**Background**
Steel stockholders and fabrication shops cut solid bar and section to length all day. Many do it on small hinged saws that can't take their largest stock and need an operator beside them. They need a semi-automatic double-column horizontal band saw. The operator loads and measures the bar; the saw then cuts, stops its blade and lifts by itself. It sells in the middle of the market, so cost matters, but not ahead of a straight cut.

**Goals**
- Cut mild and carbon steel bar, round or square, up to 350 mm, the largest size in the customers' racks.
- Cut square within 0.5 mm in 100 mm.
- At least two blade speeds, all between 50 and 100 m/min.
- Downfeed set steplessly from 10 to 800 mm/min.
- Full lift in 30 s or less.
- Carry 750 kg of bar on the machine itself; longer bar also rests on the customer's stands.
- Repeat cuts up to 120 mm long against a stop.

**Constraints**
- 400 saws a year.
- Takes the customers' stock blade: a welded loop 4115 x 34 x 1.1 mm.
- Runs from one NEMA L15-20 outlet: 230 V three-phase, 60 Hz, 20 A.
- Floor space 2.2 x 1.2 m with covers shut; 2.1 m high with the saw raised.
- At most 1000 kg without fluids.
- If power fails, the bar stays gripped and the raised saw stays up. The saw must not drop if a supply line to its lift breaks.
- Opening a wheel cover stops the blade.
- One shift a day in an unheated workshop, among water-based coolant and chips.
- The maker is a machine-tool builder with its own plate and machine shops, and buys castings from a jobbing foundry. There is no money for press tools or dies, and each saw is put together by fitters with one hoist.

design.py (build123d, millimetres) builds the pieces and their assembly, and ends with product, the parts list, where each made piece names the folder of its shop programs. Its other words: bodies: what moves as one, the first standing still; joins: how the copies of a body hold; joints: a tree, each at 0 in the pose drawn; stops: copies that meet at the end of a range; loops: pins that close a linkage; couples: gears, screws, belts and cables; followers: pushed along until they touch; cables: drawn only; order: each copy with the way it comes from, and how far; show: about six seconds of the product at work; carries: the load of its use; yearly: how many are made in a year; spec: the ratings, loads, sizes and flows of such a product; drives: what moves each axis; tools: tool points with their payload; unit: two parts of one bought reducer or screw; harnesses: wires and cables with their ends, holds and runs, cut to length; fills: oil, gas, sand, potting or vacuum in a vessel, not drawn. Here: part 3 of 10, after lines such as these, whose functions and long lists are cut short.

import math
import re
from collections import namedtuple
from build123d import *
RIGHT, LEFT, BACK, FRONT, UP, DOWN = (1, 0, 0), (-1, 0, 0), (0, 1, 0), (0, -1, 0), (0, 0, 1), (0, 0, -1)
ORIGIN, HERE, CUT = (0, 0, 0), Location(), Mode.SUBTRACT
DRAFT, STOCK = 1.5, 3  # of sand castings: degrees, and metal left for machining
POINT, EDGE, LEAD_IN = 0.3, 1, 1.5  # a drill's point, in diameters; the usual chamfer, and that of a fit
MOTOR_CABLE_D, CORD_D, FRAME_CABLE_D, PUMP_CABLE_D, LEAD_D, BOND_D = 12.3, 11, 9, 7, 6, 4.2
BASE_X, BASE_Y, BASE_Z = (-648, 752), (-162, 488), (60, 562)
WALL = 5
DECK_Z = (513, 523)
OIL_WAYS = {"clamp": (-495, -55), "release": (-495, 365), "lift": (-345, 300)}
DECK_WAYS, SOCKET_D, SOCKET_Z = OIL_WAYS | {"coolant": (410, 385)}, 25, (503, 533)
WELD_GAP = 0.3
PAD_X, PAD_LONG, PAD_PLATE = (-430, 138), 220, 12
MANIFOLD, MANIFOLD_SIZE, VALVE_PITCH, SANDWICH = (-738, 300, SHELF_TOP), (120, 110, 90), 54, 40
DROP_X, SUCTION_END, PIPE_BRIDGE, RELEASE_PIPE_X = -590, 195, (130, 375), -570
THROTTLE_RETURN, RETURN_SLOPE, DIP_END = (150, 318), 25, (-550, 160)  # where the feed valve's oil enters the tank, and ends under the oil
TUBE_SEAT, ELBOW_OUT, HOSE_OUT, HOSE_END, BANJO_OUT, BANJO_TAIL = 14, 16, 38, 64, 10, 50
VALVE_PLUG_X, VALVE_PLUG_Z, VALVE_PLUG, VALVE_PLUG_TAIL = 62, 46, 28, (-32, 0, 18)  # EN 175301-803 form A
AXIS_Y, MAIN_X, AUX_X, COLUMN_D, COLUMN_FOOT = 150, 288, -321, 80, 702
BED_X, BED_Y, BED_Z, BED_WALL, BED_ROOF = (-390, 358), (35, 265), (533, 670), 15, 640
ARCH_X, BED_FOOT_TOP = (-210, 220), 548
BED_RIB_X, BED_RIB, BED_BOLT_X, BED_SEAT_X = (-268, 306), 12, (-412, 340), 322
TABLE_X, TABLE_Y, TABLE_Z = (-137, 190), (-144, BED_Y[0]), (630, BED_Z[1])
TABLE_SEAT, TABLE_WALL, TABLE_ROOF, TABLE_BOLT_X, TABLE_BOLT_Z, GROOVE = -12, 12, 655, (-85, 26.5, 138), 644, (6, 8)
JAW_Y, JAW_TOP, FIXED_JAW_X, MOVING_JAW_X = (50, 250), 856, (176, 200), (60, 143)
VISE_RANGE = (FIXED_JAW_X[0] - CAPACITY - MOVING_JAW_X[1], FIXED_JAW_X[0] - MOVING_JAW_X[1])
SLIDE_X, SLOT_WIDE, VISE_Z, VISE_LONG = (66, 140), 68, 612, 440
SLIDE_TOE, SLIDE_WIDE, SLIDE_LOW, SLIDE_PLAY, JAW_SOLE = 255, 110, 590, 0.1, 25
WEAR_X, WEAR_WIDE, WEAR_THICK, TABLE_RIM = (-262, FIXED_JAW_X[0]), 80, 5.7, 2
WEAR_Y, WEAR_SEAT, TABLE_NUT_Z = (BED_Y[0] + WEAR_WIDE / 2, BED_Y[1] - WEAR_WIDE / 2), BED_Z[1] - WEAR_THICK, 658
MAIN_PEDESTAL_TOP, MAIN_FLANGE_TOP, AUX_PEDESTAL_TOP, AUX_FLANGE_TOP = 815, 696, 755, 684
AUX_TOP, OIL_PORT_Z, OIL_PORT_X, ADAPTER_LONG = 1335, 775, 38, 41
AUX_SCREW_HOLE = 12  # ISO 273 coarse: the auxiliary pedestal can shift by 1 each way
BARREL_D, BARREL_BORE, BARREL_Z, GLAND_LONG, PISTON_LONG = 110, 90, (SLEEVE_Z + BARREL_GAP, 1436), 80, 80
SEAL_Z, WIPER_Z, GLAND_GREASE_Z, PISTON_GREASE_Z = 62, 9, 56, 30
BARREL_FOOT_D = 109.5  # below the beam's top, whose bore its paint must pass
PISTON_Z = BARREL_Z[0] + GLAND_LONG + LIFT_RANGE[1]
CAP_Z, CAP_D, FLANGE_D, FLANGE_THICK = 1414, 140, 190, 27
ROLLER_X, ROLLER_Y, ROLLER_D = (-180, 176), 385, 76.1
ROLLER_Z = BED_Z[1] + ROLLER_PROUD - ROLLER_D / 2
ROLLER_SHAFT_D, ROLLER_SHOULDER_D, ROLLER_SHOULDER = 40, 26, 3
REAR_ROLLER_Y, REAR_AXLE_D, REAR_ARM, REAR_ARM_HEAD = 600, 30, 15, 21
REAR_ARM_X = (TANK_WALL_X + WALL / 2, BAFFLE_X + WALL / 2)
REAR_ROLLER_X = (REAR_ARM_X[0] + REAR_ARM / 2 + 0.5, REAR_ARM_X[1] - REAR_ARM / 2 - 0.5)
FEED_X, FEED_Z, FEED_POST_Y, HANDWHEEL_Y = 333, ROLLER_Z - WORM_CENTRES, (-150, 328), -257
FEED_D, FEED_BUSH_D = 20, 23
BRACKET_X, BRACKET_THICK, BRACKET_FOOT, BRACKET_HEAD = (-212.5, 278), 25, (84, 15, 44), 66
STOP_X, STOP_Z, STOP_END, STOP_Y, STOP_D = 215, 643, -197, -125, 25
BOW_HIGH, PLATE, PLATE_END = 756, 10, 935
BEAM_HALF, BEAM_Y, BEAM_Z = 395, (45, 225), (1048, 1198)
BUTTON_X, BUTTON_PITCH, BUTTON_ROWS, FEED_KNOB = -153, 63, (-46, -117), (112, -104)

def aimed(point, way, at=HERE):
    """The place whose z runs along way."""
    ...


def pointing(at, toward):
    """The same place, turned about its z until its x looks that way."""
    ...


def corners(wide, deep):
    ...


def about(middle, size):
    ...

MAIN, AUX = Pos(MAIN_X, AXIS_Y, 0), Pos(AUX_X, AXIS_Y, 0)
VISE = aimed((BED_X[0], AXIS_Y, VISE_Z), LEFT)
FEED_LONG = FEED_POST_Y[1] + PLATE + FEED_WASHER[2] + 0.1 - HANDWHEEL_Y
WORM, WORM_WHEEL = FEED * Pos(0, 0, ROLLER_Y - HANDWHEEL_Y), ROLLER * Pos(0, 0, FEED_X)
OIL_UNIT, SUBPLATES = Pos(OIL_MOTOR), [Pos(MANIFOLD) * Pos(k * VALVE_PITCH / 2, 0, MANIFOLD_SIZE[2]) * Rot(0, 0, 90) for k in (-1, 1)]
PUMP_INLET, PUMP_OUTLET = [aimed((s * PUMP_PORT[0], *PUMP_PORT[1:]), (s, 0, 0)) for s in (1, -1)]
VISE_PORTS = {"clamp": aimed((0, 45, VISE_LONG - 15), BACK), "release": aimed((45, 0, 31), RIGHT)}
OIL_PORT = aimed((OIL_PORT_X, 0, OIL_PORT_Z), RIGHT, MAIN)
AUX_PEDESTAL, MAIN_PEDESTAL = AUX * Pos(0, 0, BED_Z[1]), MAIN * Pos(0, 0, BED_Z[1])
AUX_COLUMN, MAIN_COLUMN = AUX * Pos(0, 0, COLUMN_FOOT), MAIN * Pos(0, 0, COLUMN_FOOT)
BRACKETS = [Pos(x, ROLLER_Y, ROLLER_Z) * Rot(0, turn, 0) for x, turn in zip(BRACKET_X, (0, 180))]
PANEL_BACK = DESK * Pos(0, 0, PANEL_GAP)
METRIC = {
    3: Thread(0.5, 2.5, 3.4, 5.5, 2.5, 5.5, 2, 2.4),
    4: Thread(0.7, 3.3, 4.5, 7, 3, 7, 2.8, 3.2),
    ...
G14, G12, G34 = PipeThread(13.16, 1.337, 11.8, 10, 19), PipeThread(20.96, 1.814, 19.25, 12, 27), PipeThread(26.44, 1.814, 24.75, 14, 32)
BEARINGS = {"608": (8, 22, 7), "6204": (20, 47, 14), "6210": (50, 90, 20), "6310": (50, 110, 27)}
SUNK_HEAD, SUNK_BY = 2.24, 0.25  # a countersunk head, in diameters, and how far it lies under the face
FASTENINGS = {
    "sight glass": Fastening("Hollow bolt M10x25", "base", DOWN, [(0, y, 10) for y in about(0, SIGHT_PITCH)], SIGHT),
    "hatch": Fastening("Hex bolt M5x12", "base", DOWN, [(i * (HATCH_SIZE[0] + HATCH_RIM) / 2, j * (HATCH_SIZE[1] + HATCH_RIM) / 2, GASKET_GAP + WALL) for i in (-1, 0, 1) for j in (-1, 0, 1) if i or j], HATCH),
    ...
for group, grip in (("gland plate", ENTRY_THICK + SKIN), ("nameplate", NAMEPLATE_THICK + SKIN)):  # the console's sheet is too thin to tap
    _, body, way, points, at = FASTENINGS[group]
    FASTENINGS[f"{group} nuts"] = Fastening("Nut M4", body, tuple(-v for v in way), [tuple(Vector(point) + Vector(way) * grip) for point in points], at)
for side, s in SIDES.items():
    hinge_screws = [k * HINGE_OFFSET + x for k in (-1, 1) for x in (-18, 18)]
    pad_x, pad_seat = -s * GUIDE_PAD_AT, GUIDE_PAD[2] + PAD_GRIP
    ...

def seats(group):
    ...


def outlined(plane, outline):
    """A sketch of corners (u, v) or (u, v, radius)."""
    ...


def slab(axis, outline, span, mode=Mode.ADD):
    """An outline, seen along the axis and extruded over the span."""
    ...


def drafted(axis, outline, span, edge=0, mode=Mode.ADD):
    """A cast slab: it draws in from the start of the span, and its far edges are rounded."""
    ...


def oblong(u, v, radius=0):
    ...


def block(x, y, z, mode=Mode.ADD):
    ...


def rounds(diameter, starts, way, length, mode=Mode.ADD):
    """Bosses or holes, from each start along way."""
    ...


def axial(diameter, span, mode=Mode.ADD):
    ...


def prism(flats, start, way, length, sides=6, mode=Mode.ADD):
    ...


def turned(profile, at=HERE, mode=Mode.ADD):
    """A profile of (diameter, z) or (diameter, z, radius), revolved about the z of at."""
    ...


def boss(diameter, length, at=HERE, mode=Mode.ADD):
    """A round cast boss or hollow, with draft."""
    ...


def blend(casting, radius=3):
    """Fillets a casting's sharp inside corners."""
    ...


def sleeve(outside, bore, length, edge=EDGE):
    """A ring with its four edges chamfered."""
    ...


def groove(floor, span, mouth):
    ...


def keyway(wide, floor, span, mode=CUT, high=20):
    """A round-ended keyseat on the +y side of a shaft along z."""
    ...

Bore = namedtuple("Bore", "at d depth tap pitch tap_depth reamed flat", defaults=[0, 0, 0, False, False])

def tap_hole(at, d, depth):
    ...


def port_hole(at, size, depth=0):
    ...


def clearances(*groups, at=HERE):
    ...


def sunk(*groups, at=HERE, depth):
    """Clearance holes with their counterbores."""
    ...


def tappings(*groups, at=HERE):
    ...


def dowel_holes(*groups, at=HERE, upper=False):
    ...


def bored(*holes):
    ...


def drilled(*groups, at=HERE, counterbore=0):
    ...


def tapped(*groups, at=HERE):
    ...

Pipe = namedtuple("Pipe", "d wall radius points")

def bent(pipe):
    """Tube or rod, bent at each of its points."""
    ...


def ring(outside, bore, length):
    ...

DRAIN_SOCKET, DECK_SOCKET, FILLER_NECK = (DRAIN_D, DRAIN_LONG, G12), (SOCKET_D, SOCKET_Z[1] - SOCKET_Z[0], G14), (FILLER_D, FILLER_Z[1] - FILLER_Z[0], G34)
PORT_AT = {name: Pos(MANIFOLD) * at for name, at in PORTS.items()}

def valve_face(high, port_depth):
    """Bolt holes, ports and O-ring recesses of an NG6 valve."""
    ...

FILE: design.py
def coil_blades(at, play=0, mode=Mode.ADD):
    """The two blades of a coil, and the earth blade that keys its plug: EN 175301-803 form A."""
    with Locations(at), PolarLocations(9, 3, -90, 270):
        Box(0.8 + play, 6.3 + play, 10 + play, align=(Align.CENTER, Align.CENTER, Align.MIN), mode=mode)


def make_valve_plug():  # moulded on its lead
    with BuildPart() as piece:
        slab("z", oblong(about(0, VALVE_PLUG), about(0, VALVE_PLUG), 3), (0, VALVE_PLUG))
        turned([(0, 0), (LEAD_D + 3, 0), (LEAD_D + 9, 20), (0, 20)], aimed(VALVE_PLUG_TAIL, RIGHT))
        coil_blades(HERE, 0.2, CUT)
        axial(METRIC[3].hole, (0, VALVE_PLUG), CUT)
    return piece.part


def make_pilot_check_valve():  # shuts A until B is pressed: one holds the raised frame, one the vise's grip, with or without power
    with BuildPart() as piece:
        block((-40, 40), (-23, 23), (0, SANDWICH))
        prism(24, (-48, 0, SANDWICH / 2), RIGHT, 96)
        valve_face(SANDWICH, SANDWICH)
    return piece.part


def make_relief_valve():  # cartridge 08
    with BuildPart() as piece:
        turned([(0, -27.5), (12.67, -27.5), (12.67, -10), (19.05, -10), (19.05, 20), (10, 20), (10, 48), (0, 48)])
        turned(oblong((9.9, 13), (-25.5, -23)), mode=CUT)  # O-ring 9.25x1.78
        prism(22, ORIGIN, UP, 22)
        prism(16, (0, 0, 22), UP, 6)
        prism(5, (0, 0, 48), DOWN, 5, mode=CUT)
    return piece.part


def make_pressure_gauge():
    with BuildPart() as piece:
        axial(G14.d, (-G14.stud, 0))
        prism(17, ORIGIN, UP, 34)
        turned([(0, 34), (40, 34), (40, 58, 2), (36, 58), (36, 56), (0, 56)])
    return piece.part


# Pipes and fittings. A fitting's origin is on its port's face, and its x is the way that the line leaves.
INLET, OUTLET, RETURN_ELBOW = OIL_UNIT * PUMP_INLET, pointing(OIL_UNIT * PUMP_OUTLET, UP), pointing(PORT_AT["return"], RIGHT)
STRAINER, FILTER = [Pos(DROP_X, y, SUCTION_END - TUBE_SEAT) for y in (INLET.position.Y, RETURN_ELBOW.position.Y + ELBOW_OUT)]
TANK_SOCKET = aimed((BASE_X[0] + DECK_Z[1] - SOCKET_Z[0], *THROTTLE_RETURN), LEFT)  # as in the deck, and as proud
DIP_FITTING = aimed(TANK_SOCKET.position, RIGHT)
BANJOS = {
    "clamp": pointing(PORT_AT["clamp"], RIGHT),
    "release": pointing(PORT_AT["release"], RIGHT),
    "column": pointing(OIL_PORT * Pos(0, 0, ADAPTER_LONG), DOWN),
}
FEED_VALVE, FEED_VALVE_DEEP, FEED_HOSE_TURN = PANEL_BACK * Pos(*FEED_KNOB, 0), 60, 24
FEED_VALVE_PORTS = {name: aimed((14, y, -FEED_VALVE_DEEP), DOWN) for name, y in (("to throttle", -32), ("from throttle", -6))}
HOSE_ELBOWS = {
    "vise": pointing(VISE * VISE_PORTS["clamp"], FRONT),
    "manifold": pointing(PORT_AT["lift"], RIGHT),
    **{name: pointing(Pos(*OIL_WAYS[name], SOCKET_Z[1]), way) for name, way in (("clamp", LEFT), ("lift", RIGHT))},
    **{name: FEED_VALVE * pointing(at, Vector(LEFT).rotate(Axis.Z, FEED_HOSE_TURN)) for name, at in FEED_VALVE_PORTS.items()},
    "tank": pointing(TANK_SOCKET * Pos(0, 0, DECK_SOCKET[1]), Vector(FRONT).rotate(Axis.X, -RETURN_SLOPE)),
}
HOSE_ENDS = {"manifold": PORT_AT["to throttle"], **{name: aimed((*way, SOCKET_Z[0]), DOWN) for name, way in OIL_WAYS.items()}}
COOLANT_ELBOW, COOLANT_TAIL = pointing(Pos(*DECK_WAYS["coolant"], SOCKET_Z[1]), BACK), aimed((*DECK_WAYS["coolant"], SOCKET_Z[0]), DOWN)
SUCTION_START, PRESSURE_END, DIP_START = [(at * Pos(0, 0, TUBE_SEAT)).position for at in (INLET, PORT_AT["pressure"], DIP_FITTING)]
RELEASE_ELBOWS = [pointing(at, LEFT) for at in (Pos(*OIL_WAYS["release"], SOCKET_Z[1]), VISE * VISE_PORTS["release"])]
TUBE_ELBOWS = [OUTLET, RETURN_ELBOW, *RELEASE_ELBOWS]
PRESSURE_START, RETURN_START, RELEASE_START, RELEASE_END = [(at * Pos(TUBE_SEAT, 0, ELBOW_OUT)).position for at in TUBE_ELBOWS]


def pipe_from(start, d, wall, radius, *points):
    return Pipe(d, wall, radius, [Vector(point) - start for point in (start, *points)])


SUCTION_PIPE = pipe_from(SUCTION_START, 15, 1.5, 45, *[(DROP_X, SUCTION_START.Y, z) for z in (SUCTION_START.Z, SUCTION_END)])
RETURN_PIPE = pipe_from(RETURN_START, 10, 1, 30, *[(DROP_X, RETURN_START.Y, z) for z in (RETURN_START.Z, SUCTION_END)])
DIP_PIPE = pipe_from(DIP_START, 10, 1, 30, *[(DIP_END[0], DIP_START.Y, z) for z in (DIP_START.Z, DIP_END[1])])
RELEASE_PIPE = pipe_from(RELEASE_START, 10, 1, 30, *[(RELEASE_PIPE_X, end.Y, end.Z) for end in (RELEASE_START, RELEASE_END)], RELEASE_END)
PRESSURE_PIPE = pipe_from(PRESSURE_START, 10, 1, 30, (PRESSURE_START.X, PRESSURE_START.Y, PIPE_BRIDGE[1]), (PRESSURE_END.X, *PIPE_BRIDGE), (PRESSURE_END.X, PIPE_BRIDGE[0], PRESSURE_END.Z), PRESSURE_END)
GROMMET_HOLE = {15: 23, 10: 16, 7: 13, 6: 12}
WALL_WAYS = {
    bore: [aimed((BASE_X[0], point.Y, point.Z), RIGHT) for point in points]
    for bore, points in (
        (15, [SUCTION_START, *[(BANJOS[name] * Pos(0, 0, BANJO_OUT)).position for name in ("clamp", "release")], (HOSE_ELBOWS["manifold"] * Pos(0, 0, HOSE_OUT)).position]),
        (10, [RETURN_START]),
    )
}


def make_suction_pipe():
    return bent(SUCTION_PIPE)


def make_pressure_pipe():
    return bent(PRESSURE_PIPE)


def make_return_pipe():
    return bent(RETURN_PIPE)


def make_dip_pipe():
    return bent(DIP_PIPE)


def make_release_pipe():
    return bent(RELEASE_PIPE)


def make_grommet(line, plate=WALL):  # with its lips free
    hole, bore = GROMMET_HOLE[line], 0.94 * line
    with BuildPart() as piece:
        turned([(bore, -2.5), (hole + 5, -2.5, 1), (hole + 5, 0), (hole, 0), (hole, plate), (hole + 1.6, plate), (hole - 1, plate + 2.5), (bore, plate + 2.5)])
    return piece.part


def stud_end(size, reach):
    """A fitting's thread and hexagon."""
    axial(size.d, (-size.stud, reach))
    prism(size.flats, ORIGIN, UP, 5)


def union_nut(tube, size, at):
    """The nut with its cutting ring, and the tube's seat."""
    prism(size.flats, (at * Pos(0, 0, TUBE_SEAT - 2)).position, tuple(Plane(at).z_dir), 16)
    turned([(0, 0), (tube - 3, 0), (tube - 3, TUBE_SEAT), (tube, TUBE_SEAT), (tube, 2 * TUBE_SEAT), (0, 2 * TUBE_SEAT)], at, CUT)


def make_tube_fitting(tube, size):  # ISO 8434-1
    with BuildPart() as piece:
        stud_end(size, TUBE_SEAT)
        union_nut(tube, size, HERE)
        axial(tube - 3, (-size.stud, 0), CUT)
    return piece.part


def make_tube_elbow():  # ISO 8434-1
    with BuildPart() as piece:
        stud_end(G14, ELBOW_OUT)
        slab("y", oblong((-7, TUBE_SEAT), about(ELBOW_OUT, 14), 3), (-7, 7))
        union_nut(10, G14, aimed((0, 0, ELBOW_OUT), RIGHT))
        axial(7.5, (-G14.stud, ELBOW_OUT + 4), CUT)
    return piece.part


def make_banjo():  # eye with hose ferrule, hollow bolt and two bonded seals
    with BuildPart() as piece:
        turned([(0, -G14.stud), (G14.d, -G14.stud), (G14.d, 0), (20, 0), (20, 2), (22, 2), (22, 18), (20, 18), (20, 20), (0, 20)])
        prism(G14.flats, (0, 0, 20), UP, 6)
        tail = aimed((0, 0, BANJO_OUT), RIGHT)
        turned([(0, 0), (10, 0), (10, 20), (17, 20), (17, BANJO_TAIL), (0, BANJO_TAIL)], tail)
        turned(oblong((0, 5.5), (0, BANJO_TAIL)), tail, CUT)
        axial(7, (-G14.stud, BANJO_OUT + 4), CUT)
    return piece.part


BANJO_PORT, PRESSURE_SWITCH_LONG = port_hole(Pos(0, 0, 38), G14), 55


def make_ported_banjo():  # its bolt's head takes the vise's pressure switch
    with BuildPart() as piece:
        add(make_banjo())
        prism(G14.flats, BANJO_PORT.at.position, DOWN, 18)
        bored(BANJO_PORT, Bore(BANJO_PORT.at, 5, 26))
    return piece.part


def make_pressure_switch():  # the saw runs only while the vise grips
    with BuildPart() as piece:
        axial(G14.d, (-G14.stud, 0))
        prism(24, ORIGIN, UP, 20)
        turned([(0, 20), (24, 20), (24, 42, 4), (10, 48), (10, PRESSURE_SWITCH_LONG), (0, PRESSURE_SWITCH_LONG)])
        axial(3, (-G14.stud, 4), CUT)
    return piece.part


def make_hose_end():  # adapter, swivel nut and ferrule
    with BuildPart() as piece:
        stud_end(G14, 6)
        prism(17, (0, 0, 6), UP, 14)
        turned([(0, 20), (9, 20), (9, 28), (17, 28), (17, HOSE_END), (0, HOSE_END)])
        axial(5.5, (-G14.stud, HOSE_END), CUT)
    return piece.part


def make_suction_strainer():
    with BuildPart() as piece:
        prism(30, ORIGIN, DOWN, 12)
        turned(oblong((0, 46), (-95, -12)))
        axial(40, (-91, -16), CUT)
        with Locations((0, 0, -54)), PolarLocations(21.5, 18):  # wire mesh
            Box(5, 2.5, 66, mode=CUT)
        bored(port_hole(HERE, G12))
    return piece.part


def make_return_filter():  # under the oil; all that the relief valve passes goes through it
    with BuildPart() as piece:
        prism(24, ORIGIN, DOWN, 12)
        turned(oblong((0, 60), (-95, -12)))
        axial(52, (-91, -16), CUT)
        with Locations((0, 0, -54)), PolarLocations(28, 24):  # pleated element
            Box(6, 2, 66, mode=CUT)
        bored(port_hole(HERE, G14), Bore(HERE, 7, 18))
    return piece.part


# Bed and vise. A casting is drawn as it leaves the sand, with its stock, and then machined.
def bed_casting():
    """Parted along its middle, with pads for the table in front and the roller brackets behind."""
    (low, top), stock = BED_Z, STOCK + 4
    arch = [(ARCH_X[0] - 8, low - stock), (ARCH_X[0] + 28, low + 15, 10), (ARCH_X[1] - 28, low + 15, 10), (ARCH_X[1] + 8, low - stock)]
    foot = [(BED_X[0] - stock, top + stock), (BED_X[0] - stock, BED_FOOT_TOP + stock, 6), (PAD_X[0], BED_FOOT_TOP + stock), (PAD_X[0], low - stock)]
    pads = [oblong((TABLE_X[0], STOP_X + 20), (TABLE_Z[0] - 5, top + STOCK), 5)], [oblong(about(x, BRACKET_FOOT[0] + 6), about(ROLLER_Z, BRACKET_FOOT[2] + 6), 5) for x in BRACKET_X]
    with BuildPart() as piece:
        for s, y, outlines in zip((-1, 1), BED_Y, pads):
            drafted("y", [*foot, *arch, (BED_X[1] + STOCK, low - stock), (BED_X[1] + STOCK, top + stock)], (AXIS_Y, y - 2 * s))
            for outline in outlines:
                drafted("y", outline, (y - 2 * s, y + STOCK * s))
        blend(piece, 2)
    return piece.part


BED_ROOM = (BED_RIB_X[0] + BED_RIB / 2, BED_RIB_X[1] - BED_RIB / 2)
SLOT_X = (SLIDE_X[0] + VISE_RANGE[0], FIXED_JAW_X[0] + 4)


def bed_core(reach=10):
    """Three rooms between two ribs with windows. It reaches out below, through the slot and at the right end."""
    floor, roof = BED_FOOT_TOP + 1, BED_ROOF - STOCK
    rooms = [((BED_X[0] + 20, BED_ROOM[0] - BED_RIB), floor), (BED_ROOM, BED_Z[0] - 15 - reach), ((BED_ROOM[1] + BED_RIB, BED_X[1] + 15 + reach), floor)]
    with BuildPart() as core:
        for s, y in zip((-1, 1), BED_Y):
            for span, low in rooms:
                drafted("y", oblong(span, (low, roof), 14), (AXIS_Y, y - s * (BED_WALL + 2)), 8)
            for x in BED_RIB_X:
                drafted("y", oblong(about(x, 50), (floor + 22, roof - 5), 12), (AXIS_Y, AXIS_Y + s * 65), 8)
            drafted("y", oblong((SLOT_X[0] + 6, SLOT_X[1] - 6), (roof - 10, BED_Z[1] + reach)), (AXIS_Y, AXIS_Y + s * (SLOT_WIDE / 2 - 4)), 4)
    return core.part


BED_SLOT = oblong(SLOT_X, about(AXIS_Y, SLOT_WIDE), 8)
BED_WAYS = oblong((SLOT_X[0] - 6, SLIDE_TOE + VISE_RANGE[1] + 6), about(AXIS_Y, SLIDE_WIDE + 8), 10)  # under the roof, for the slide
BED_SEATS = [oblong(about(y, 36), (BED_FOOT_TOP, BED_FOOT_TOP + 30), 6) for _, y, _ in FASTENINGS["bed"].points[2:]]
BED_BORES = [
    Bore(aimed((BED_X[0], AXIS_Y, VISE_Z), LEFT), 34, 30),
    *[Bore(aimed((FEED_X, y, FEED_Z), way), FEED_D + 4, 25) for y, way in zip(BED_Y, (FRONT, BACK))],  # the feed shaft passes freely
    tap_hole(aimed((STOP_X, BED_Y[0], STOP_Z), FRONT), 16, 20),
    *[tap_hole(at, 16, 36) for at in (AUX_PEDESTAL, MAIN_PEDESTAL)],  # for eye bolts
    *tappings("table", "wear plates", "auxiliary pedestal", "vise cylinder", "roller brackets"),
    *[tap_hole(seat, 12, MAIN_FLANGE_TOP - BED_ROOF + 12) for seat in seats("main pedestal")],
    *[Bore(aimed((x, y, BED_Z[0]), DOWN), METRIC[12].hole, 20) for x, y, _ in FASTENINGS["bed"].points],
    *dowel_holes("main pedestal", "table"),
    *dowel_holes("bed", upper=True),
]


def make_bed():
    with BuildPart() as piece:
        add(bed_casting())
        add(bed_core(), mode=CUT)
        block(BASE_X, BED_Y, BED_Z, Mode.INTERSECT)
        block((BASE_X[0], BED_X[0]), BED_Y, (BED_FOOT_TOP, BED_Z[1]), CUT)
        block(WEAR_X, BED_Y, (WEAR_SEAT, BED_Z[1]), CUT)
        slab("z", BED_SLOT, BED_Z, CUT)
        slab("z", BED_WAYS, (BED_Z[0], BED_ROOF), CUT)
        for outline in BED_SEATS:
            slab("x", outline, (BED_SEAT_X, BASE_X[1]), CUT)
        bored(*BED_BORES)
    return piece.part


WEAR_PLATES = [Pos(0, y, WEAR_SEAT) for y in WEAR_Y]
WEAR_HOLES = [hole._replace(at=hole.at * Pos(0, 0, SUNK_BY)) for hole in clearances("wear plates", at=WEAR_PLATES[0])]

WEAR_SINK = 6 * SUNK_HEAD + 2 * SUNK_BY


def make_wear_plate():  # the work lies and the jaw slides on a pair of these
    with BuildPart() as piece:
        slab("z", oblong((WEAR_X[0] + 0.5, WEAR_X[1] - 0.5), about(0, WEAR_WIDE), 2), (0, WEAR_THICK))
        with Locations(*[hole.at for hole in WEAR_HOLES]):
            CounterSinkHole(METRIC[6].hole / 2, WEAR_SINK / 2, counter_sink_angle=90)
    return piece.part


TABLE_BAYS = [about(x, TABLE_BOLT_X[1] - TABLE_BOLT_X[0] - 2.5 * TABLE_WALL + 36 * (k == 1)) for k, x in enumerate(TABLE_BOLT_X)]
TABLE_SEATS = [oblong(about(x, 36), (TABLE_SEAT - 24, TABLE_SEAT), 6) for x in TABLE_BOLT_X]
TABLE_BORES = [
    *[Bore(aimed((x, TABLE_Y[1], TABLE_BOLT_Z), BACK), METRIC[10].hole, 50) for x in TABLE_BOLT_X],
    *dowel_holes("table", upper=True),
    *[hole._replace(depth=TABLE_Z[1] - TABLE_NUT_Z) for hole in clearances("table plate")],
    *[Bore(seat * Pos(0, 0, STOCK), 18, STOCK, flat=True) for seat in seats("table plate")],
]


def table_casting():
    (left, right), (front, rear), (low, top) = TABLE_X, TABLE_Y, TABLE_Z
    with BuildPart() as piece:
        drafted("z", [(left, front, 5), (right, front, 5), (right, rear + STOCK + 1), (left, rear + STOCK + 1)], (top + STOCK, low))
        for bay in TABLE_BAYS:  # between its ribs
            drafted("z", oblong(bay, (front + TABLE_WALL, TABLE_SEAT - STOCK), 10), (low, TABLE_ROOF + 1), 5, CUT)
    return piece.part


def make_outfeed_table():
    with BuildPart() as piece:
        add(table_casting())
        block(BASE_X, (BASE_Y[0], TABLE_Y[1]), (0, TABLE_Z[1]), Mode.INTERSECT)
        block(TABLE_X, about(0, GROOVE[0]), (TABLE_Z[1] - GROOVE[1], TABLE_Z[1]), CUT)  # the blade ends its cut in this groove
        block(TABLE_X, (TABLE_Y[0], 0), (WEAR_SEAT, TABLE_Z[1]), CUT)
        for outline in TABLE_SEATS:
            slab("z", outline, (TABLE_Z[0], TABLE_ROOF), CUT)
        bored(*TABLE_BORES)
    return piece.part


def make_table_plate():
    with BuildPart() as piece:
        slab("z", oblong((TABLE_X[0] + TABLE_RIM, TABLE_X[1] - TABLE_RIM), (TABLE_Y[0] + TABLE_RIM, -GROOVE[0] / 2), 3), (0, WEAR_THICK))
    return piece.part


TABLE_STUD, CONSOLE_STUD = (6, 16), (8, 25)  # thread and length


def make_weld_stud(d, length):  # ISO 13918, under the table's plate and behind the console
    with BuildPart() as piece:
        turned([(0, 0), (d, 0), (d, 0.6 - length), (d - 1.2, -length), (0, -length)])
    return piece.part


SLIDE_BODY, SLIDE_NECK = oblong((SLIDE_X[0], SLIDE_TOE), about(AXIS_Y, SLIDE_WIDE), 3), oblong(SLIDE_X, about(AXIS_Y, SLOT_WIDE - SLIDE_PLAY), 9)
SLIDE_BORES = [Bore(aimed((SLIDE_X[0], AXIS_Y, VISE_Z), LEFT), 18.5, 36, 20, 1.5, 32), *tappings("moving jaw")]  # the first takes the piston rod
TOE_GROOVE, OIL_GROOVE_DEEP = oblong(about(SLIDE_TOE - 22, 10), about(AXIS_Y, SLIDE_WIDE - 10), 4.5), 1  # oiled through the bed's slot with the vise open


def make_vise_slide():  # its toe keeps the jaw from tipping
    with BuildPart() as piece:
        slab("z", SLIDE_BODY, (SLIDE_LOW, BED_ROOF - SLIDE_PLAY))
        slab("z", SLIDE_NECK, (BED_ROOF - SLIDE_PLAY, BED_Z[1]))
        slab("z", TOE_GROOVE, (BED_ROOF - SLIDE_PLAY - OIL_GROOVE_DEEP, BED_ROOF), CUT)
        bored(*SLIDE_BORES)
    return piece.part


def moving_jaw_casting():
    (heel, face), low = MOVING_JAW_X, BED_Z[1] - STOCK - 1
    with BuildPart() as piece:
        drafted("x", oblong(JAW_Y, (low, JAW_TOP), 5), (face + STOCK, heel - STOCK))
        slab("y", [(heel - STOCK, BED_Z[1] + 24), (face - 40, JAW_TOP), (heel - STOCK, JAW_TOP)], JAW_Y, CUT)
        drafted("x", oblong((JAW_Y[0] + 18, JAW_Y[1] - 18), (BED_Z[1] + JAW_SOLE + 2, JAW_TOP - 18), 12), (heel - STOCK, face - 24), 5, CUT)
    return piece.part


JAW_SEAT, JAW_SEAT_X = oblong(about(AXIS_Y, 136), (BED_Z[1] + JAW_SOLE, BED_Z[1] + 60), 9), MOVING_JAW_X[1] - 28
NIPPLES = [Pos(80, y, BED_Z[1] + JAW_SOLE) for y in about(AXIS_Y, 104)]
OIL_GROOVES = [oblong((72, 132), about(at.position.Y, 6.2), 3.05) for at in NIPPLES]
JAW_OIL_WAYS = [Bore(at, METRIC[6].core, JAW_SOLE + 2, 6, METRIC[6].pitch, 8) for at in NIPPLES]
JAW_BEVEL = 5


def jaw_bevel(x):
    slab("y", [(x - JAW_BEVEL, JAW_TOP), (x, JAW_TOP - JAW_BEVEL), (x + JAW_BEVEL, JAW_TOP)], JAW_Y, CUT)


def make_moving_jaw():
    with BuildPart() as piece:
        add(moving_jaw_casting())
        block(MOVING_JAW_X, BED_Y, (BED_Z[1], JAW_TOP), Mode.INTERSECT)
        jaw_bevel(MOVING_JAW_X[1])
        slab("x", JAW_SEAT, (MOVING_JAW_X[0], JAW_SEAT_X), CUT)
        for outline in OIL_GROOVES:
            slab("z", outline, (BED_Z[1], BED_Z[1] + OIL_GROOVE_DEEP), CUT)
        drilled("moving jaw")
        tapped("way wiper")
        bored(*JAW_OIL_WAYS)
    return piece.part


def make_grease_nipple():  # DIN 71412 A, M6
    with BuildPart() as piece:
        turned([(0, -5.5), (6, -5.5), (6, 3), (4.5, 6), (6.5, 8), (4, 10.5), (0, 10.5)])
        prism(7, ORIGIN, UP, 3)
    return piece.part


def make_way_wiper():
    heel, low = MOVING_JAW_X[0], BED_Z[1]
    with BuildPart() as piece:
        slab("y", [(heel, low + 3), (heel, low + 18), (heel - 2.5, low + 18), (heel - 2.5, low), (heel - 1.7, low)], (JAW_Y[0] + 4, JAW_Y[1] - 4))
        drilled("way wiper")
    return piece.part


def fixed_jaw_casting():
    with BuildPart() as piece:
        drafted("x", oblong(JAW_Y, (BED_Z[1] - STOCK - 1, JAW_TOP), 3), (FIXED_JAW_X[0] - STOCK, FIXED_JAW_X[1] + STOCK))
    return piece.part


FIXED_JAW_BORES = sunk("fixed jaw", depth=12)


def make_fixed_jaw():
    with BuildPart() as piece:
        add(fixed_jaw_casting())
        block(FIXED_JAW_X, BED_Y, (BED_Z[1], JAW_TOP), Mode.INTERSECT)
        jaw_bevel(FIXED_JAW_X[1])
        bored(*FIXED_JAW_BORES)
    return piece.part


def make_vise_cylinder():  # bore 63, its front flange to ISO 6020-2
    ties = corners(64.3, 64.3)
    with BuildPart() as piece:
        block((-72, 72), (-45, 45), (0, 16))
        for span in ((16, 46), (VISE_LONG - 36, VISE_LONG)):
            slab("z", oblong((-45, 45), (-45, 45), 3), span)
        axial(73, (46, VISE_LONG - 36))
        rounds(10, [(x, y, 46) for x, y in ties], UP, VISE_LONG - 33)
        for x, y in ties:
            prism(16, (x, y, VISE_LONG), UP, 9)
        turned([(0, 0), (28.1, 0), (28.1, 26), (40, 26), (40, 36), (63, 36), (63, VISE_LONG - 16), (40, VISE_LONG - 16), (40, VISE_LONG - 10), (0, VISE_LONG - 10)], mode=CUT)
        bored(*[hole for at in VISE_PORTS.values() for hole in (port_hole(at, G14), Bore(at, 8, 28))])
        drilled("vise cylinder", at=VISE)
    return piece.part


ROD_SHOULDER = BED_X[0] - SLIDE_X[0]


def make_vise_rod():
    piston = 38 + VISE_RANGE[1]
    with BuildPart() as piece:
        turned([(0, ROD_SHOULDER - 28), (20, ROD_SHOULDER - 28), (20, ROD_SHOULDER), (28, ROD_SHOULDER), (28, piston), (62.9, piston), (62.9, piston + 30), (0, piston + 30)])
    return piece.part


def make_hose_elbow():  # G1/4 male, swivel nut, bent stem and ferrule
    with BuildPart() as piece:
        stud_end(G14, 6)
        prism(17, (0, 0, 6), UP, 14)
        add(bent(Pipe(8, 1.25, 12, [(0, 0, 20), (0, 0, HOSE_OUT), (28, 0, HOSE_OUT)])))
        turned(oblong((5.5, 17), (28, HOSE_END)), aimed((0, 0, HOSE_OUT), RIGHT))
        axial(5.5, (-G14.stud, 20), CUT)
    return piece.part


# Columns and lift. The main column is the ram of the lift cylinder, whose barrel carries the frame.
SOCKET_FLOOR, AUX_HIGH, MAIN_HIGH = [z - BED_Z[1] for z in (COLUMN_FOOT, AUX_PEDESTAL_TOP, MAIN_PEDESTAL_TOP)]


def cast_socket(high):
    boss(COLUMN_D - STOCK - 1, high - SOCKET_FLOOR, aimed((0, 0, high + STOCK), DOWN), CUT)


def socket_profile(high):
    return [(COLUMN_D + 2 * LEAD_IN, high), (COLUMN_D, high - LEAD_IN), (COLUMN_D, SOCKET_FLOOR)]


def column_socket(high):
    turned([(0, high), *socket_profile(high), (0, SOCKET_FLOOR)], mode=CUT)


def auxiliary_pedestal_casting():
    flange = AUX_FLANGE_TOP - BED_Z[1] + 1.5
    with BuildPart() as piece:
        drafted("z", oblong((-59, 59), (-59, 59), 12), (-STOCK, flange), 2)
        boss(103, AUX_HIGH + STOCK)
        fillet(piece.edges().filter_by_position(Axis.Z, flange, flange).filter_by(GeomType.CIRCLE).sort_by(SortBy.RADIUS)[-1], 3)
        cast_socket(AUX_HIGH)
    return piece.part


# It has no dowels: its screws stay slack until the frame has been run down and up, and its bush has drawn the column into line
AUX_PEDESTAL_BORES = [hole._replace(d=AUX_SCREW_HOLE) if hole.d == METRIC[10].hole else hole for hole in sunk("auxiliary pedestal", "auxiliary column", at=AUX_PEDESTAL, depth=20)]


def make_auxiliary_pedestal():
    with BuildPart() as piece:
        add(auxiliary_pedestal_casting())
        block(BASE_X, BASE_Y, (0, AUX_HIGH), Mode.INTERSECT)
        column_socket(AUX_HIGH)
        bored(*AUX_PEDESTAL_BORES)
    return piece.part


JAW_FACE = FIXED_JAW_X[1] - MAIN_X


def main_pedestal_casting():
    back, end, top = JAW_FACE - 20, BED_X[1] - MAIN_X + 2, MAIN_HIGH + STOCK
    side = [(back, 50, 5), (-57, 50, 3), (-57, 66, 10), (end - 7, 66, 22)]
    with BuildPart() as piece:
        drafted("z", oblong((back - 20, end), (JAW_Y[0] - AXIS_Y, JAW_Y[1] - AXIS_Y), 6), (-STOCK, MAIN_FLANGE_TOP - BED_Z[1] + 1.5), 3)
        drafted("z", [*side, *[(x, -y, radius) for x, y, radius in side[::-1]]], (-STOCK, top))
        blend(piece, 2.5)
        slab("y", [(2 * back, -STOCK), (JAW_FACE - 4.7, -STOCK), (JAW_FACE - 2, top), (2 * back, top)], BASE_Y, CUT)
        cast_socket(MAIN_HIGH)
    return piece.part


PEDESTAL_WAY = Bore(aimed((COLUMN_D, 0, OIL_PORT_Z - BED_Z[1]), RIGHT), 22, COLUMN_D / 2 + 5)  # for the oil port
MAIN_PEDESTAL_BORES = [
    *sunk("main pedestal", "main column", at=MAIN_PEDESTAL, depth=20),
    *tappings("fixed jaw", "depth stop", at=MAIN_PEDESTAL),
    *dowel_holes("main pedestal", at=MAIN_PEDESTAL, upper=True),
]


def make_main_pedestal():
    with BuildPart() as piece:
        add(main_pedestal_casting())
        block((JAW_FACE, BASE_X[1]), BASE_Y, (0, MAIN_HIGH), Mode.INTERSECT)
        column_socket(MAIN_HIGH)
        bored(PEDESTAL_WAY, *MAIN_PEDESTAL_BORES)
    return piece.part


COLUMN_FIT, CHROME = COLUMN_D - 0.04, 0.02  # f7, over the chrome
COLUMN_GROUND = COLUMN_FIT - 2 * CHROME
AUX_LONG, RAM_SHOULDER = AUX_TOP - COLUMN_FOOT, PISTON_Z - COLUMN_FOOT
RAM_TOP, RAM_THREAD, RAM_NECK, RAM_PITCH, AUX_NOSE = RAM_SHOULDER + PISTON_LONG + 14, 17, 50, 1.5, (2, 5)
RAM_STUD, RAM_CONE = 45, (RAM_SHOULDER + 66, RAM_SHOULDER + 74)  # the piston's O-ring passes clear over the thread, and a cone leads it onto its seat
RAM_SEAT = RAM_NECK - 0.04  # f7
COLUMN_HEEL = [(0, 0), (COLUMN_GROUND - 2 * LEAD_IN, 0), (COLUMN_GROUND, LEAD_IN)]
AUX_PROFILE = [*COLUMN_HEEL, (COLUMN_GROUND, AUX_LONG - AUX_NOSE[1]), (COLUMN_GROUND - 2 * AUX_NOSE[0], AUX_LONG), (0, AUX_LONG)]
RAM_PROFILE = [*COLUMN_HEEL, (COLUMN_GROUND, RAM_SHOULDER - 5), (COLUMN_GROUND - 3, RAM_SHOULDER), (RAM_SEAT, RAM_SHOULDER), (RAM_SEAT, RAM_CONE[0]), (RAM_STUD, RAM_CONE[1]), (RAM_STUD, RAM_TOP - 1), (RAM_STUD - 2, RAM_TOP), (0, RAM_TOP)]
AUX_EYE = tap_hole(Pos(0, 0, AUX_LONG), 12, 24)  # for an eye bolt
RAM_PORT = MAIN_COLUMN.inverse() * OIL_PORT
RAM_OIL_WAY = Bore(Pos(0, 0, RAM_TOP), 22, RAM_TOP - RAM_PORT.position.Z + 5)
RAM_PORT_BORES = [Bore(RAM_PORT * Pos(0, 0, 3), 22, 3, flat=True), port_hole(RAM_PORT, G14), Bore(RAM_PORT, 8, OIL_PORT_X)]


def make_auxiliary_column():
    with BuildPart() as piece:
        turned(AUX_PROFILE)
        bored(AUX_EYE)
        tapped("auxiliary column", at=AUX_COLUMN)
    return piece.part


def make_main_column():
    with BuildPart() as piece:
        turned(RAM_PROFILE)
        bored(RAM_OIL_WAY, *RAM_PORT_BORES)
        tapped("main column", at=MAIN_COLUMN)
    return piece.part


def make_port_adapter():  # G1/4 male and female, with a hose burst valve
    with BuildPart() as piece:
        turned([(6, -G14.stud), (G14.d, -G14.stud), (G14.d, 0), (18, 0), (18, ADAPTER_LONG), (6, ADAPTER_LONG)])
        prism(G14.flats, (0, 0, ADAPTER_LONG), DOWN, 8)
        bored(port_hole(Pos(0, 0, ADAPTER_LONG), G14))
    return piece.part


PISTON_D = BARREL_BORE - 0.06
U_CUP_GROOVE, O_RING_GROOVE = (COLUMN_D, (SEAL_Z, SEAL_Z + 9)), (54.7, (55, 59))  # O-ring 50x3
PISTON_GROOVE = (BARREL_BORE - 3, about(PISTON_GREASE_Z - 2, 12))  # for grease


def make_lift_piston():  # also guides the barrel
    with BuildPart() as piece:
        sleeve(PISTON_D, RAM_NECK, PISTON_LONG)
        groove(*U_CUP_GROOVE, BARREL_BORE)
        groove(*PISTON_GROOVE, BARREL_BORE)
        groove(*O_RING_GROOVE, RAM_NECK)
    return piece.part


def lip_ring(bore, outside, high):
    """A U-section seal, its lips toward +z."""
    with BuildPart() as piece:
        turned([(bore + 1, 0), (outside - 1, 0), (outside, high), (outside - 3, high), ((bore + outside) / 2, high / 2), (bore + 3, high), (bore, high)])
    return piece.part


def make_piston_seal():  # with its lips free
    return lip_ring(COLUMN_D - 1, BARREL_BORE + 1, 8)


def make_column_wiper():
    return lip_ring(COLUMN_FIT, COLUMN_D + 8, 5)


def make_o_ring(bore, cord):
    with BuildPart() as piece:
        Torus((bore + cord) / 2, cord / 2)
    return piece.part


def make_lock_nut(bore, outside, high):  # ISO 2982
    with BuildPart() as piece:
        turned([(bore, 0), (outside, 0), (outside, high - 3), (outside - 8, high), (bore, high)])
        with PolarLocations(outside / 2, 4):
            Box(5, 6, 3 * high, mode=CUT)
    return piece.part


BARREL_LONG, GLAND_THREAD, CAP_THREAD = BARREL_Z[1] - BARREL_Z[0], 30, BARREL_Z[1] - CAP_Z
GLAND_D, BARREL_PITCH, CAP_SEAL, CAP_SEAL_DEEP = 95, 2, (97, 2), 1.55
BARREL_STEP = BEAM_Z[1] - BARREL_Z[0] - 2 * PLATE
BARREL_FOOT = [(BARREL_FOOT_D - 3, 0), (BARREL_FOOT_D, 3), (BARREL_FOOT_D, BARREL_STEP), (BARREL_D, BARREL_STEP + 3)]
BARREL_OUTSIDE = [*BARREL_FOOT, (BARREL_D, BARREL_LONG - LEAD_IN), (BARREL_D - 2 * LEAD_IN, BARREL_LONG)]
CAP_SEAL_SEAT = (CAP_SEAL[0] + 2 * CAP_SEAL[1], BARREL_LONG - CAP_SEAL_DEEP)  # the oil presses the O-ring against its wall
BARREL_MOUTH = [(CAP_SEAL_SEAT[0], BARREL_LONG), CAP_SEAL_SEAT, (BARREL_BORE + 3, CAP_SEAL_SEAT[1]), (BARREL_BORE, CAP_SEAL_SEAT[1] - 4)]
BARREL_RELIEF = (GLAND_D + 1, (GLAND_THREAD - 2 * BARREL_PITCH, GLAND_THREAD))
BARREL_VENT = aimed((BARREL_FOOT_D / 2, 0, GLAND_LONG + 3), RIGHT)  # the room under the piston breathes through a filter
# One nipple feeds the gland, the other the piston's groove when the frame is right up; the piston's seal never reaches their holes
BARREL_NIPPLES = [Rot(0, 0, -45) * aimed((BARREL_FOOT_D / 2, 0, z), RIGHT) for z in (GLAND_GREASE_Z, GLAND_LONG + PISTON_GREASE_Z)]
BARREL_BORES = [tap_hole(BARREL_VENT, 5, 12), *[tap_hole(at, 6, 12) for at in BARREL_NIPPLES]]


def make_lift_barrel():  # honed after its flange is welded on
    with BuildPart() as piece:
        turned([*BARREL_OUTSIDE, *BARREL_MOUTH, (BARREL_BORE, GLAND_THREAD), (GLAND_D, GLAND_THREAD), (GLAND_D, 0)])
        groove(*BARREL_RELIEF, BARREL_BORE)
        bored(*BARREL_BORES)
    return piece.part


def make_breather():
    with BuildPart() as piece:
        turned([(2.5, -5), (5, -5), (5, 4), (7, 4), (5.5, 14, 1), (0, 14), (0, 11), (2.5, 11)])
        prism(8, ORIGIN, UP, 4)
        axial(2.5, (0, 4), CUT)
    return piece.part


FLANGE_BORE, FLANGE_FEED = BARREL_D + 0.1, Rot(0, 0, 50)
FLANGE_NIPPLE = FLANGE_FEED * aimed((FLANGE_D / 2, 0, FLANGE_THICK / 2), RIGHT)
FLANGE_HOLES = [
    *clearances("barrel", at=MAIN * Pos(0, 0, BEAM_Z[1])),
    Bore(FLANGE_NIPPLE, METRIC[6].core, 34, 6, METRIC[6].pitch, 8),
    Bore(FLANGE_FEED * aimed((BARREL_D / 2 + 8, 0, 0), DOWN), 3, FLANGE_THICK / 2),  # its grease keeps rust out of the barrel's seat
]


def make_barrel_flange():
    with BuildPart() as piece:
        sleeve(FLANGE_D, FLANGE_BORE, FLANGE_THICK)
        bored(*FLANGE_HOLES)
    return piece.part


GLAND_SPIGOT = BARREL_BORE - 0.04
GLAND_OUTSIDE = [(GLAND_SPIGOT - 2, GLAND_LONG), (GLAND_SPIGOT, GLAND_LONG - 1), (GLAND_SPIGOT, GLAND_THREAD), (GLAND_D - 2, GLAND_THREAD), (GLAND_D, GLAND_THREAD - 1), (GLAND_D, 0)]
GLAND_GROOVES = [(COLUMN_D + 2, about(GLAND_GREASE_Z, 4)), (COLUMN_D + 8, (WIPER_Z - 5, WIPER_Z))]  # for grease, and for the wiper
GLAND_PIN_HOLES = [Bore(aimed((x, 0, 0), DOWN), 3, 2.5) for x in about(0, 86)]
GLAND_FEED = (GLAND_SPIGOT - 2, about(GLAND_GREASE_Z, 4))  # a ring under the nipple, so that grease finds the cross holes however the thread ends
GLAND_CROSS_HOLES = [Bore(aimed((0, s * GLAND_SPIGOT / 2, GLAND_GREASE_Z), (0, s, 0)), 3, 6) for s in (-1, 1)]


def make_lift_gland():
    with BuildPart() as piece:
        turned([*GLAND_OUTSIDE, (COLUMN_D, 0), (COLUMN_D, GLAND_LONG - EDGE), (COLUMN_D + 2 * EDGE, GLAND_LONG)])
        for floor, span in GLAND_GROOVES:
            groove(floor, span, COLUMN_D)
        groove(*GLAND_FEED, BARREL_BORE)
        bored(*GLAND_PIN_HOLES, *GLAND_CROSS_HOLES)
    return piece.part


CAP_SHOULDER, CAP_TOP = 36, 46
CAP_OUTSIDE = [(52, CAP_TOP), (58, CAP_SHOULDER), (CAP_D, CAP_SHOULDER, 2), (CAP_D, LEAD_IN), (CAP_D - 2 * LEAD_IN, 0)]
CAP_RELIEF = (BARREL_D + 1, (CAP_THREAD - 2 * BARREL_PITCH, CAP_THREAD))
BLEED_WAY, BLEED_SEAT = Bore(Pos(0, 0, CAP_TOP), 3, CAP_TOP - CAP_THREAD + 1), tap_hole(Pos(0, 0, CAP_TOP), 6, 10)
CAP_PIN_HOLES = [Bore(Rot(0, 0, 60 + 120 * k) * aimed((CAP_D / 2, 0, CAP_SHOULDER / 2), RIGHT), 10, 8) for k in range(3)]


def make_barrel_cap():
    with BuildPart() as piece:
        turned([(0, CAP_TOP), *CAP_OUTSIDE, (BARREL_D, 0), (BARREL_D, CAP_THREAD), (0, CAP_THREAD)])
        groove(*CAP_RELIEF, BARREL_D)
        bored(BLEED_SEAT, BLEED_WAY, *CAP_PIN_HOLES)
    return piece.part


def make_bleed_screw():  # its cone shuts the cap's air way
    seat = [(d, -BLEED_SEAT.depth - POINT * (BLEED_SEAT.d - d)) for d in (2.5, 4.5)]
    with BuildPart() as piece:
        turned([(0, seat[0][1]), *seat, (4.5, -8), (6, -8), (6, 10), (0, 10)])
        prism(METRIC[6].flats, (0, 0, 10), UP, METRIC[6].bolt)
        axial(2, (-11, 14), CUT)
        rounds(1.5, [(0, -3, -10)], BACK, 6, CUT)
    return piece.part


# Infeed roller, turned from the front by the handwheel, and length stop
JOURNAL, JOURNAL_LONG, WHEEL_BORE = 20.01, 14, 18  # k6 in the 6204
WORM_WHEEL_WIDE, WORM_WHEEL_HUB, TOOTH_THINNING = 20, (36, 24), 0.05
WHEEL_SEAT, WHEEL_SEAT_X = WHEEL_BORE - 0.02, (FEED_X - WORM_WHEEL_WIDE / 2, FEED_X + WORM_WHEEL_HUB[1] + 2)  # h7
BEARING_X = (BRACKET_X[0] + BRACKET_THICK / 2 - JOURNAL_LONG, BRACKET_X[1] - BRACKET_THICK / 2 - 0.5)  # the right one floats
LEFT_SHOULDER, RIGHT_SHOULDER = [
    [(JOURNAL, x), (ROLLER_SHOULDER_D, x), (ROLLER_SHOULDER_D, x + inward * ROLLER_SHOULDER), (ROLLER_SHAFT_D, x + inward * ROLLER_SHOULDER)]
    for x, inward in ((BEARING_X[0] + JOURNAL_LONG, 1), (BEARING_X[1], -1))
]
ROLLER_LEFT = [(JOURNAL - 2, BEARING_X[0]), (JOURNAL, BEARING_X[0] + 1), *LEFT_SHOULDER]
ROLLER_RIGHT = [(WHEEL_SEAT - 2, WHEEL_SEAT_X[1]), (WHEEL_SEAT, WHEEL_SEAT_X[1] - 1), (WHEEL_SEAT, WHEEL_SEAT_X[0]), (JOURNAL, WHEEL_SEAT_X[0] - 1), *RIGHT_SHOULDER]
ROLLER_KEYWAY = (6, 5.5, about(sum(WHEEL_SEAT_X) / 2, 28))


def make_infeed_roller():
    with BuildPart() as piece:
        turned(oblong((ROLLER_D - 2 * WALL, ROLLER_D), ROLLER_X))
    return piece.part


ROLLER_VENT = Bore(Pos(26.5, 0, PLATE), 4, PLATE + 1)


def make_roller_end():
    with BuildPart() as piece:
        turned(oblong((ROLLER_SHAFT_D + WELD_GAP, ROLLER_D - 2 * WALL - WELD_GAP), (0, PLATE)))
        bored(ROLLER_VENT)
    return piece.part


def make_roller_shaft():
    with BuildPart() as piece:
        turned([(0, BEARING_X[0]), *ROLLER_LEFT, *ROLLER_RIGHT[::-1], (0, WHEEL_SEAT_X[1])])
        keyway(*ROLLER_KEYWAY)
    return piece.part


REAR_ARM_SCREW = tap_hole(Pos(0, REAR_ROLLER_Y, ROLLER_Z + REAR_ARM_HEAD), 6, 7)


def make_rear_arm():  # bored after welding, in one setting with the bed's pads; the coolant pump's cable passes between it and the wall
    wall, y, top = BASE_Y[1], REAR_ROLLER_Y, ROLLER_Z + REAR_ARM_HEAD
    with BuildPart() as piece:
        slab("x", [(wall, 180), (y + 28, 590), (y + 28, top), (y - 28, top), (y - 28, 600), (wall + 32, 540), (wall + 32, 485), (wall, 485)], about(0, REAR_ARM))
        rounds(REAR_AXLE_D, [(-REAR_ARM / 2, y, ROLLER_Z)], RIGHT, REAR_ARM, CUT)
        bored(REAR_ARM_SCREW)
    return piece.part


def make_rear_roller():  # from tube with metal to spare: its ends are bored after welding, and it is turned true to them
    return ring(ROLLER_D, ROLLER_D - 2 * WALL, REAR_ROLLER_X[1] - REAR_ROLLER_X[0])


def make_rear_roller_end():  # runs on the axle, in grease
    return ring(ROLLER_D - 2 * WALL - WELD_GAP, REAR_AXLE_D + 0.1, REAR_ARM)


def make_rear_axle():  # bright bar h9
    return ring(REAR_AXLE_D - 0.03, 0, REAR_ARM_X[1] - REAR_ARM_X[0] + REAR_ARM)


BRACKET_SOLE, BRACKET_WEB, BRACKET_BORE, BRACKET_SEAT = BED_Y[1] - ROLLER_Y, 19, 41, 17


def bracket_casting():
    wide, thick, high = BRACKET_FOOT
    with BuildPart() as piece:
        for s in (-1, 1):
            drafted("x", oblong((BRACKET_SOLE - STOCK - 1, BRACKET_SOLE + thick + 2.5), about(0, high), 4), (0, s * wide / 2), 2)
            drafted("x", oblong((BRACKET_SOLE + 5, 0), about(0, high - 4)), (0, s * BRACKET_WEB / 2), 3)
            boss(BRACKET_HEAD, BRACKET_THICK / 2 + STOCK, aimed(ORIGIN, (s, 0, 0)))
            boss(BRACKET_BORE - 2 * STOCK, BRACKET_THICK, aimed((s * (BRACKET_THICK / 2 + STOCK), 0, 0), (-s, 0, 0)), CUT)
        blend(piece)
    return piece.part


def make_roller_bracket():
    half, seat = BRACKET_THICK / 2, BRACKET_SOLE + BRACKET_FOOT[1]
    with BuildPart() as piece:
        add(bracket_casting())
        split(bisect_by=Plane.XZ.offset(-BRACKET_SOLE), keep=Keep.BOTTOM)
        for k in (-1, 1):
            rounds(100, [(k * half, 0, 0)], (k, 0, 0), STOCK, CUT)
            block((k * BRACKET_SEAT, k * BRACKET_FOOT[0]), (seat, seat + 5), BASE_Y, CUT)
        rounds(BRACKET_BORE, [(-half, 0, 0)], RIGHT, BRACKET_THICK, CUT)
        rounds(BEARINGS["6204"][1], [(half, 0, 0)], LEFT, JOURNAL_LONG, CUT)  # housing seat 6204
        drilled("roller brackets", at=BRACKETS[0])
    return piece.part


# A greased four-start worm on the feed shaft turns a bronze wheel on the roller: 38 mm of bar for each turn.
# Its lead angle of 17 degrees doesn't lock, so the roller also turns under a bar that is pushed in
MODULE, PRESSURE_ANGLE, WORM_STARTS, WORM_TEETH, WORM_PITCH = 2, 20, 4, 25, 6.56
WORM_LEAD, WORM_HELIX = WORM_STARTS * WORM_PITCH, math.degrees(math.acos(math.pi * MODULE / WORM_PITCH))
WHEEL_PITCH_D = WORM_TEETH * WORM_PITCH / math.pi
WHEEL_TIP_D, WHEEL_ROOT_D, WHEEL_KEY_TOP = WHEEL_PITCH_D + 2 * MODULE, WHEEL_PITCH_D - 2.5 * MODULE, 11.8
WORM_D, WORM_ROOT, WORM_FLOOR, WORM_HALF, WORM_BORE = 31.8, 22.8, 1.7, 18, 14
WORM_HUB, WORM_HUB_LONG, WORM_NECK = 30, 16, 22
WORM_HEEL, WORM_PIN_D, WORM_PIN_LONG = FEED_LONG + HANDWHEEL_Y - ROLLER_Y, 5, WORM_HUB
WORM_PROFILE = [(WORM_D - 5, WORM_HALF), (WORM_D, WORM_HALF - 2.5), (WORM_D, 1 - WORM_HALF), (WORM_HUB, -WORM_HALF), (WORM_NECK, -WORM_HALF), (WORM_NECK, WORM_HEEL)]
WORM_PIN = Bore(aimed((WORM_HUB / 2, 0, WORM_HEEL + WORM_HUB_LONG / 2), RIGHT), WORM_PIN_D, WORM_HUB + 1, reamed=True)
WORM_WAY = Bore(Pos(0, 0, WORM_HALF), WORM_BORE, WORM_HALF - WORM_HEEL + 1, reamed=True)
WORM_WHEEL_PROFILE = [(WORM_WHEEL_HUB[0] - 2, WORM_WHEEL_HUB[1]), (WORM_WHEEL_HUB[0], WORM_WHEEL_HUB[1] - 1), (WORM_WHEEL_HUB[0], WORM_WHEEL_WIDE / 2, 1), (WHEEL_TIP_D, WORM_WHEEL_WIDE / 2), (WHEEL_TIP_D, -WORM_WHEEL_WIDE / 2)]

WORM_WHEEL_SCREW = tap_hole(WORM_WHEEL.inverse() * seats("worm wheel")[0] * Pos(0, 0, 1), 6, 9)


def make_feed_worm():
    root, crest = WORM_ROOT / 2, WORM_D / 2 + 0.5
    mouth = WORM_FLOOR + 2 * (crest - root) * math.tan(math.radians(PRESSURE_ANGLE))
    with BuildPart() as piece:
        turned([(0, WORM_HALF), *WORM_PROFILE, (0, WORM_HEEL)], Rot(0, 0, 45))
        with BuildLine() as helix:
            Helix(WORM_LEAD, WORM_LEAD, root)
        section = outlined(Plane.XZ, [(root, -WORM_FLOOR / 2), (crest, -mouth / 2), (crest, mouth / 2), (root, WORM_FLOOR / 2)])
        one_turn = sweep(section, helix.line, is_frenet=True, mode=Mode.PRIVATE)
        for k in range(-3 - WORM_STARTS, 4):
            add(Pos(0, 0, k * WORM_PITCH) * one_turn, mode=CUT)
        axial(WORM_HUB, (WORM_HEEL, WORM_HEEL + WORM_HUB_LONG))
        bored(WORM_WAY, WORM_PIN)
    return piece.part
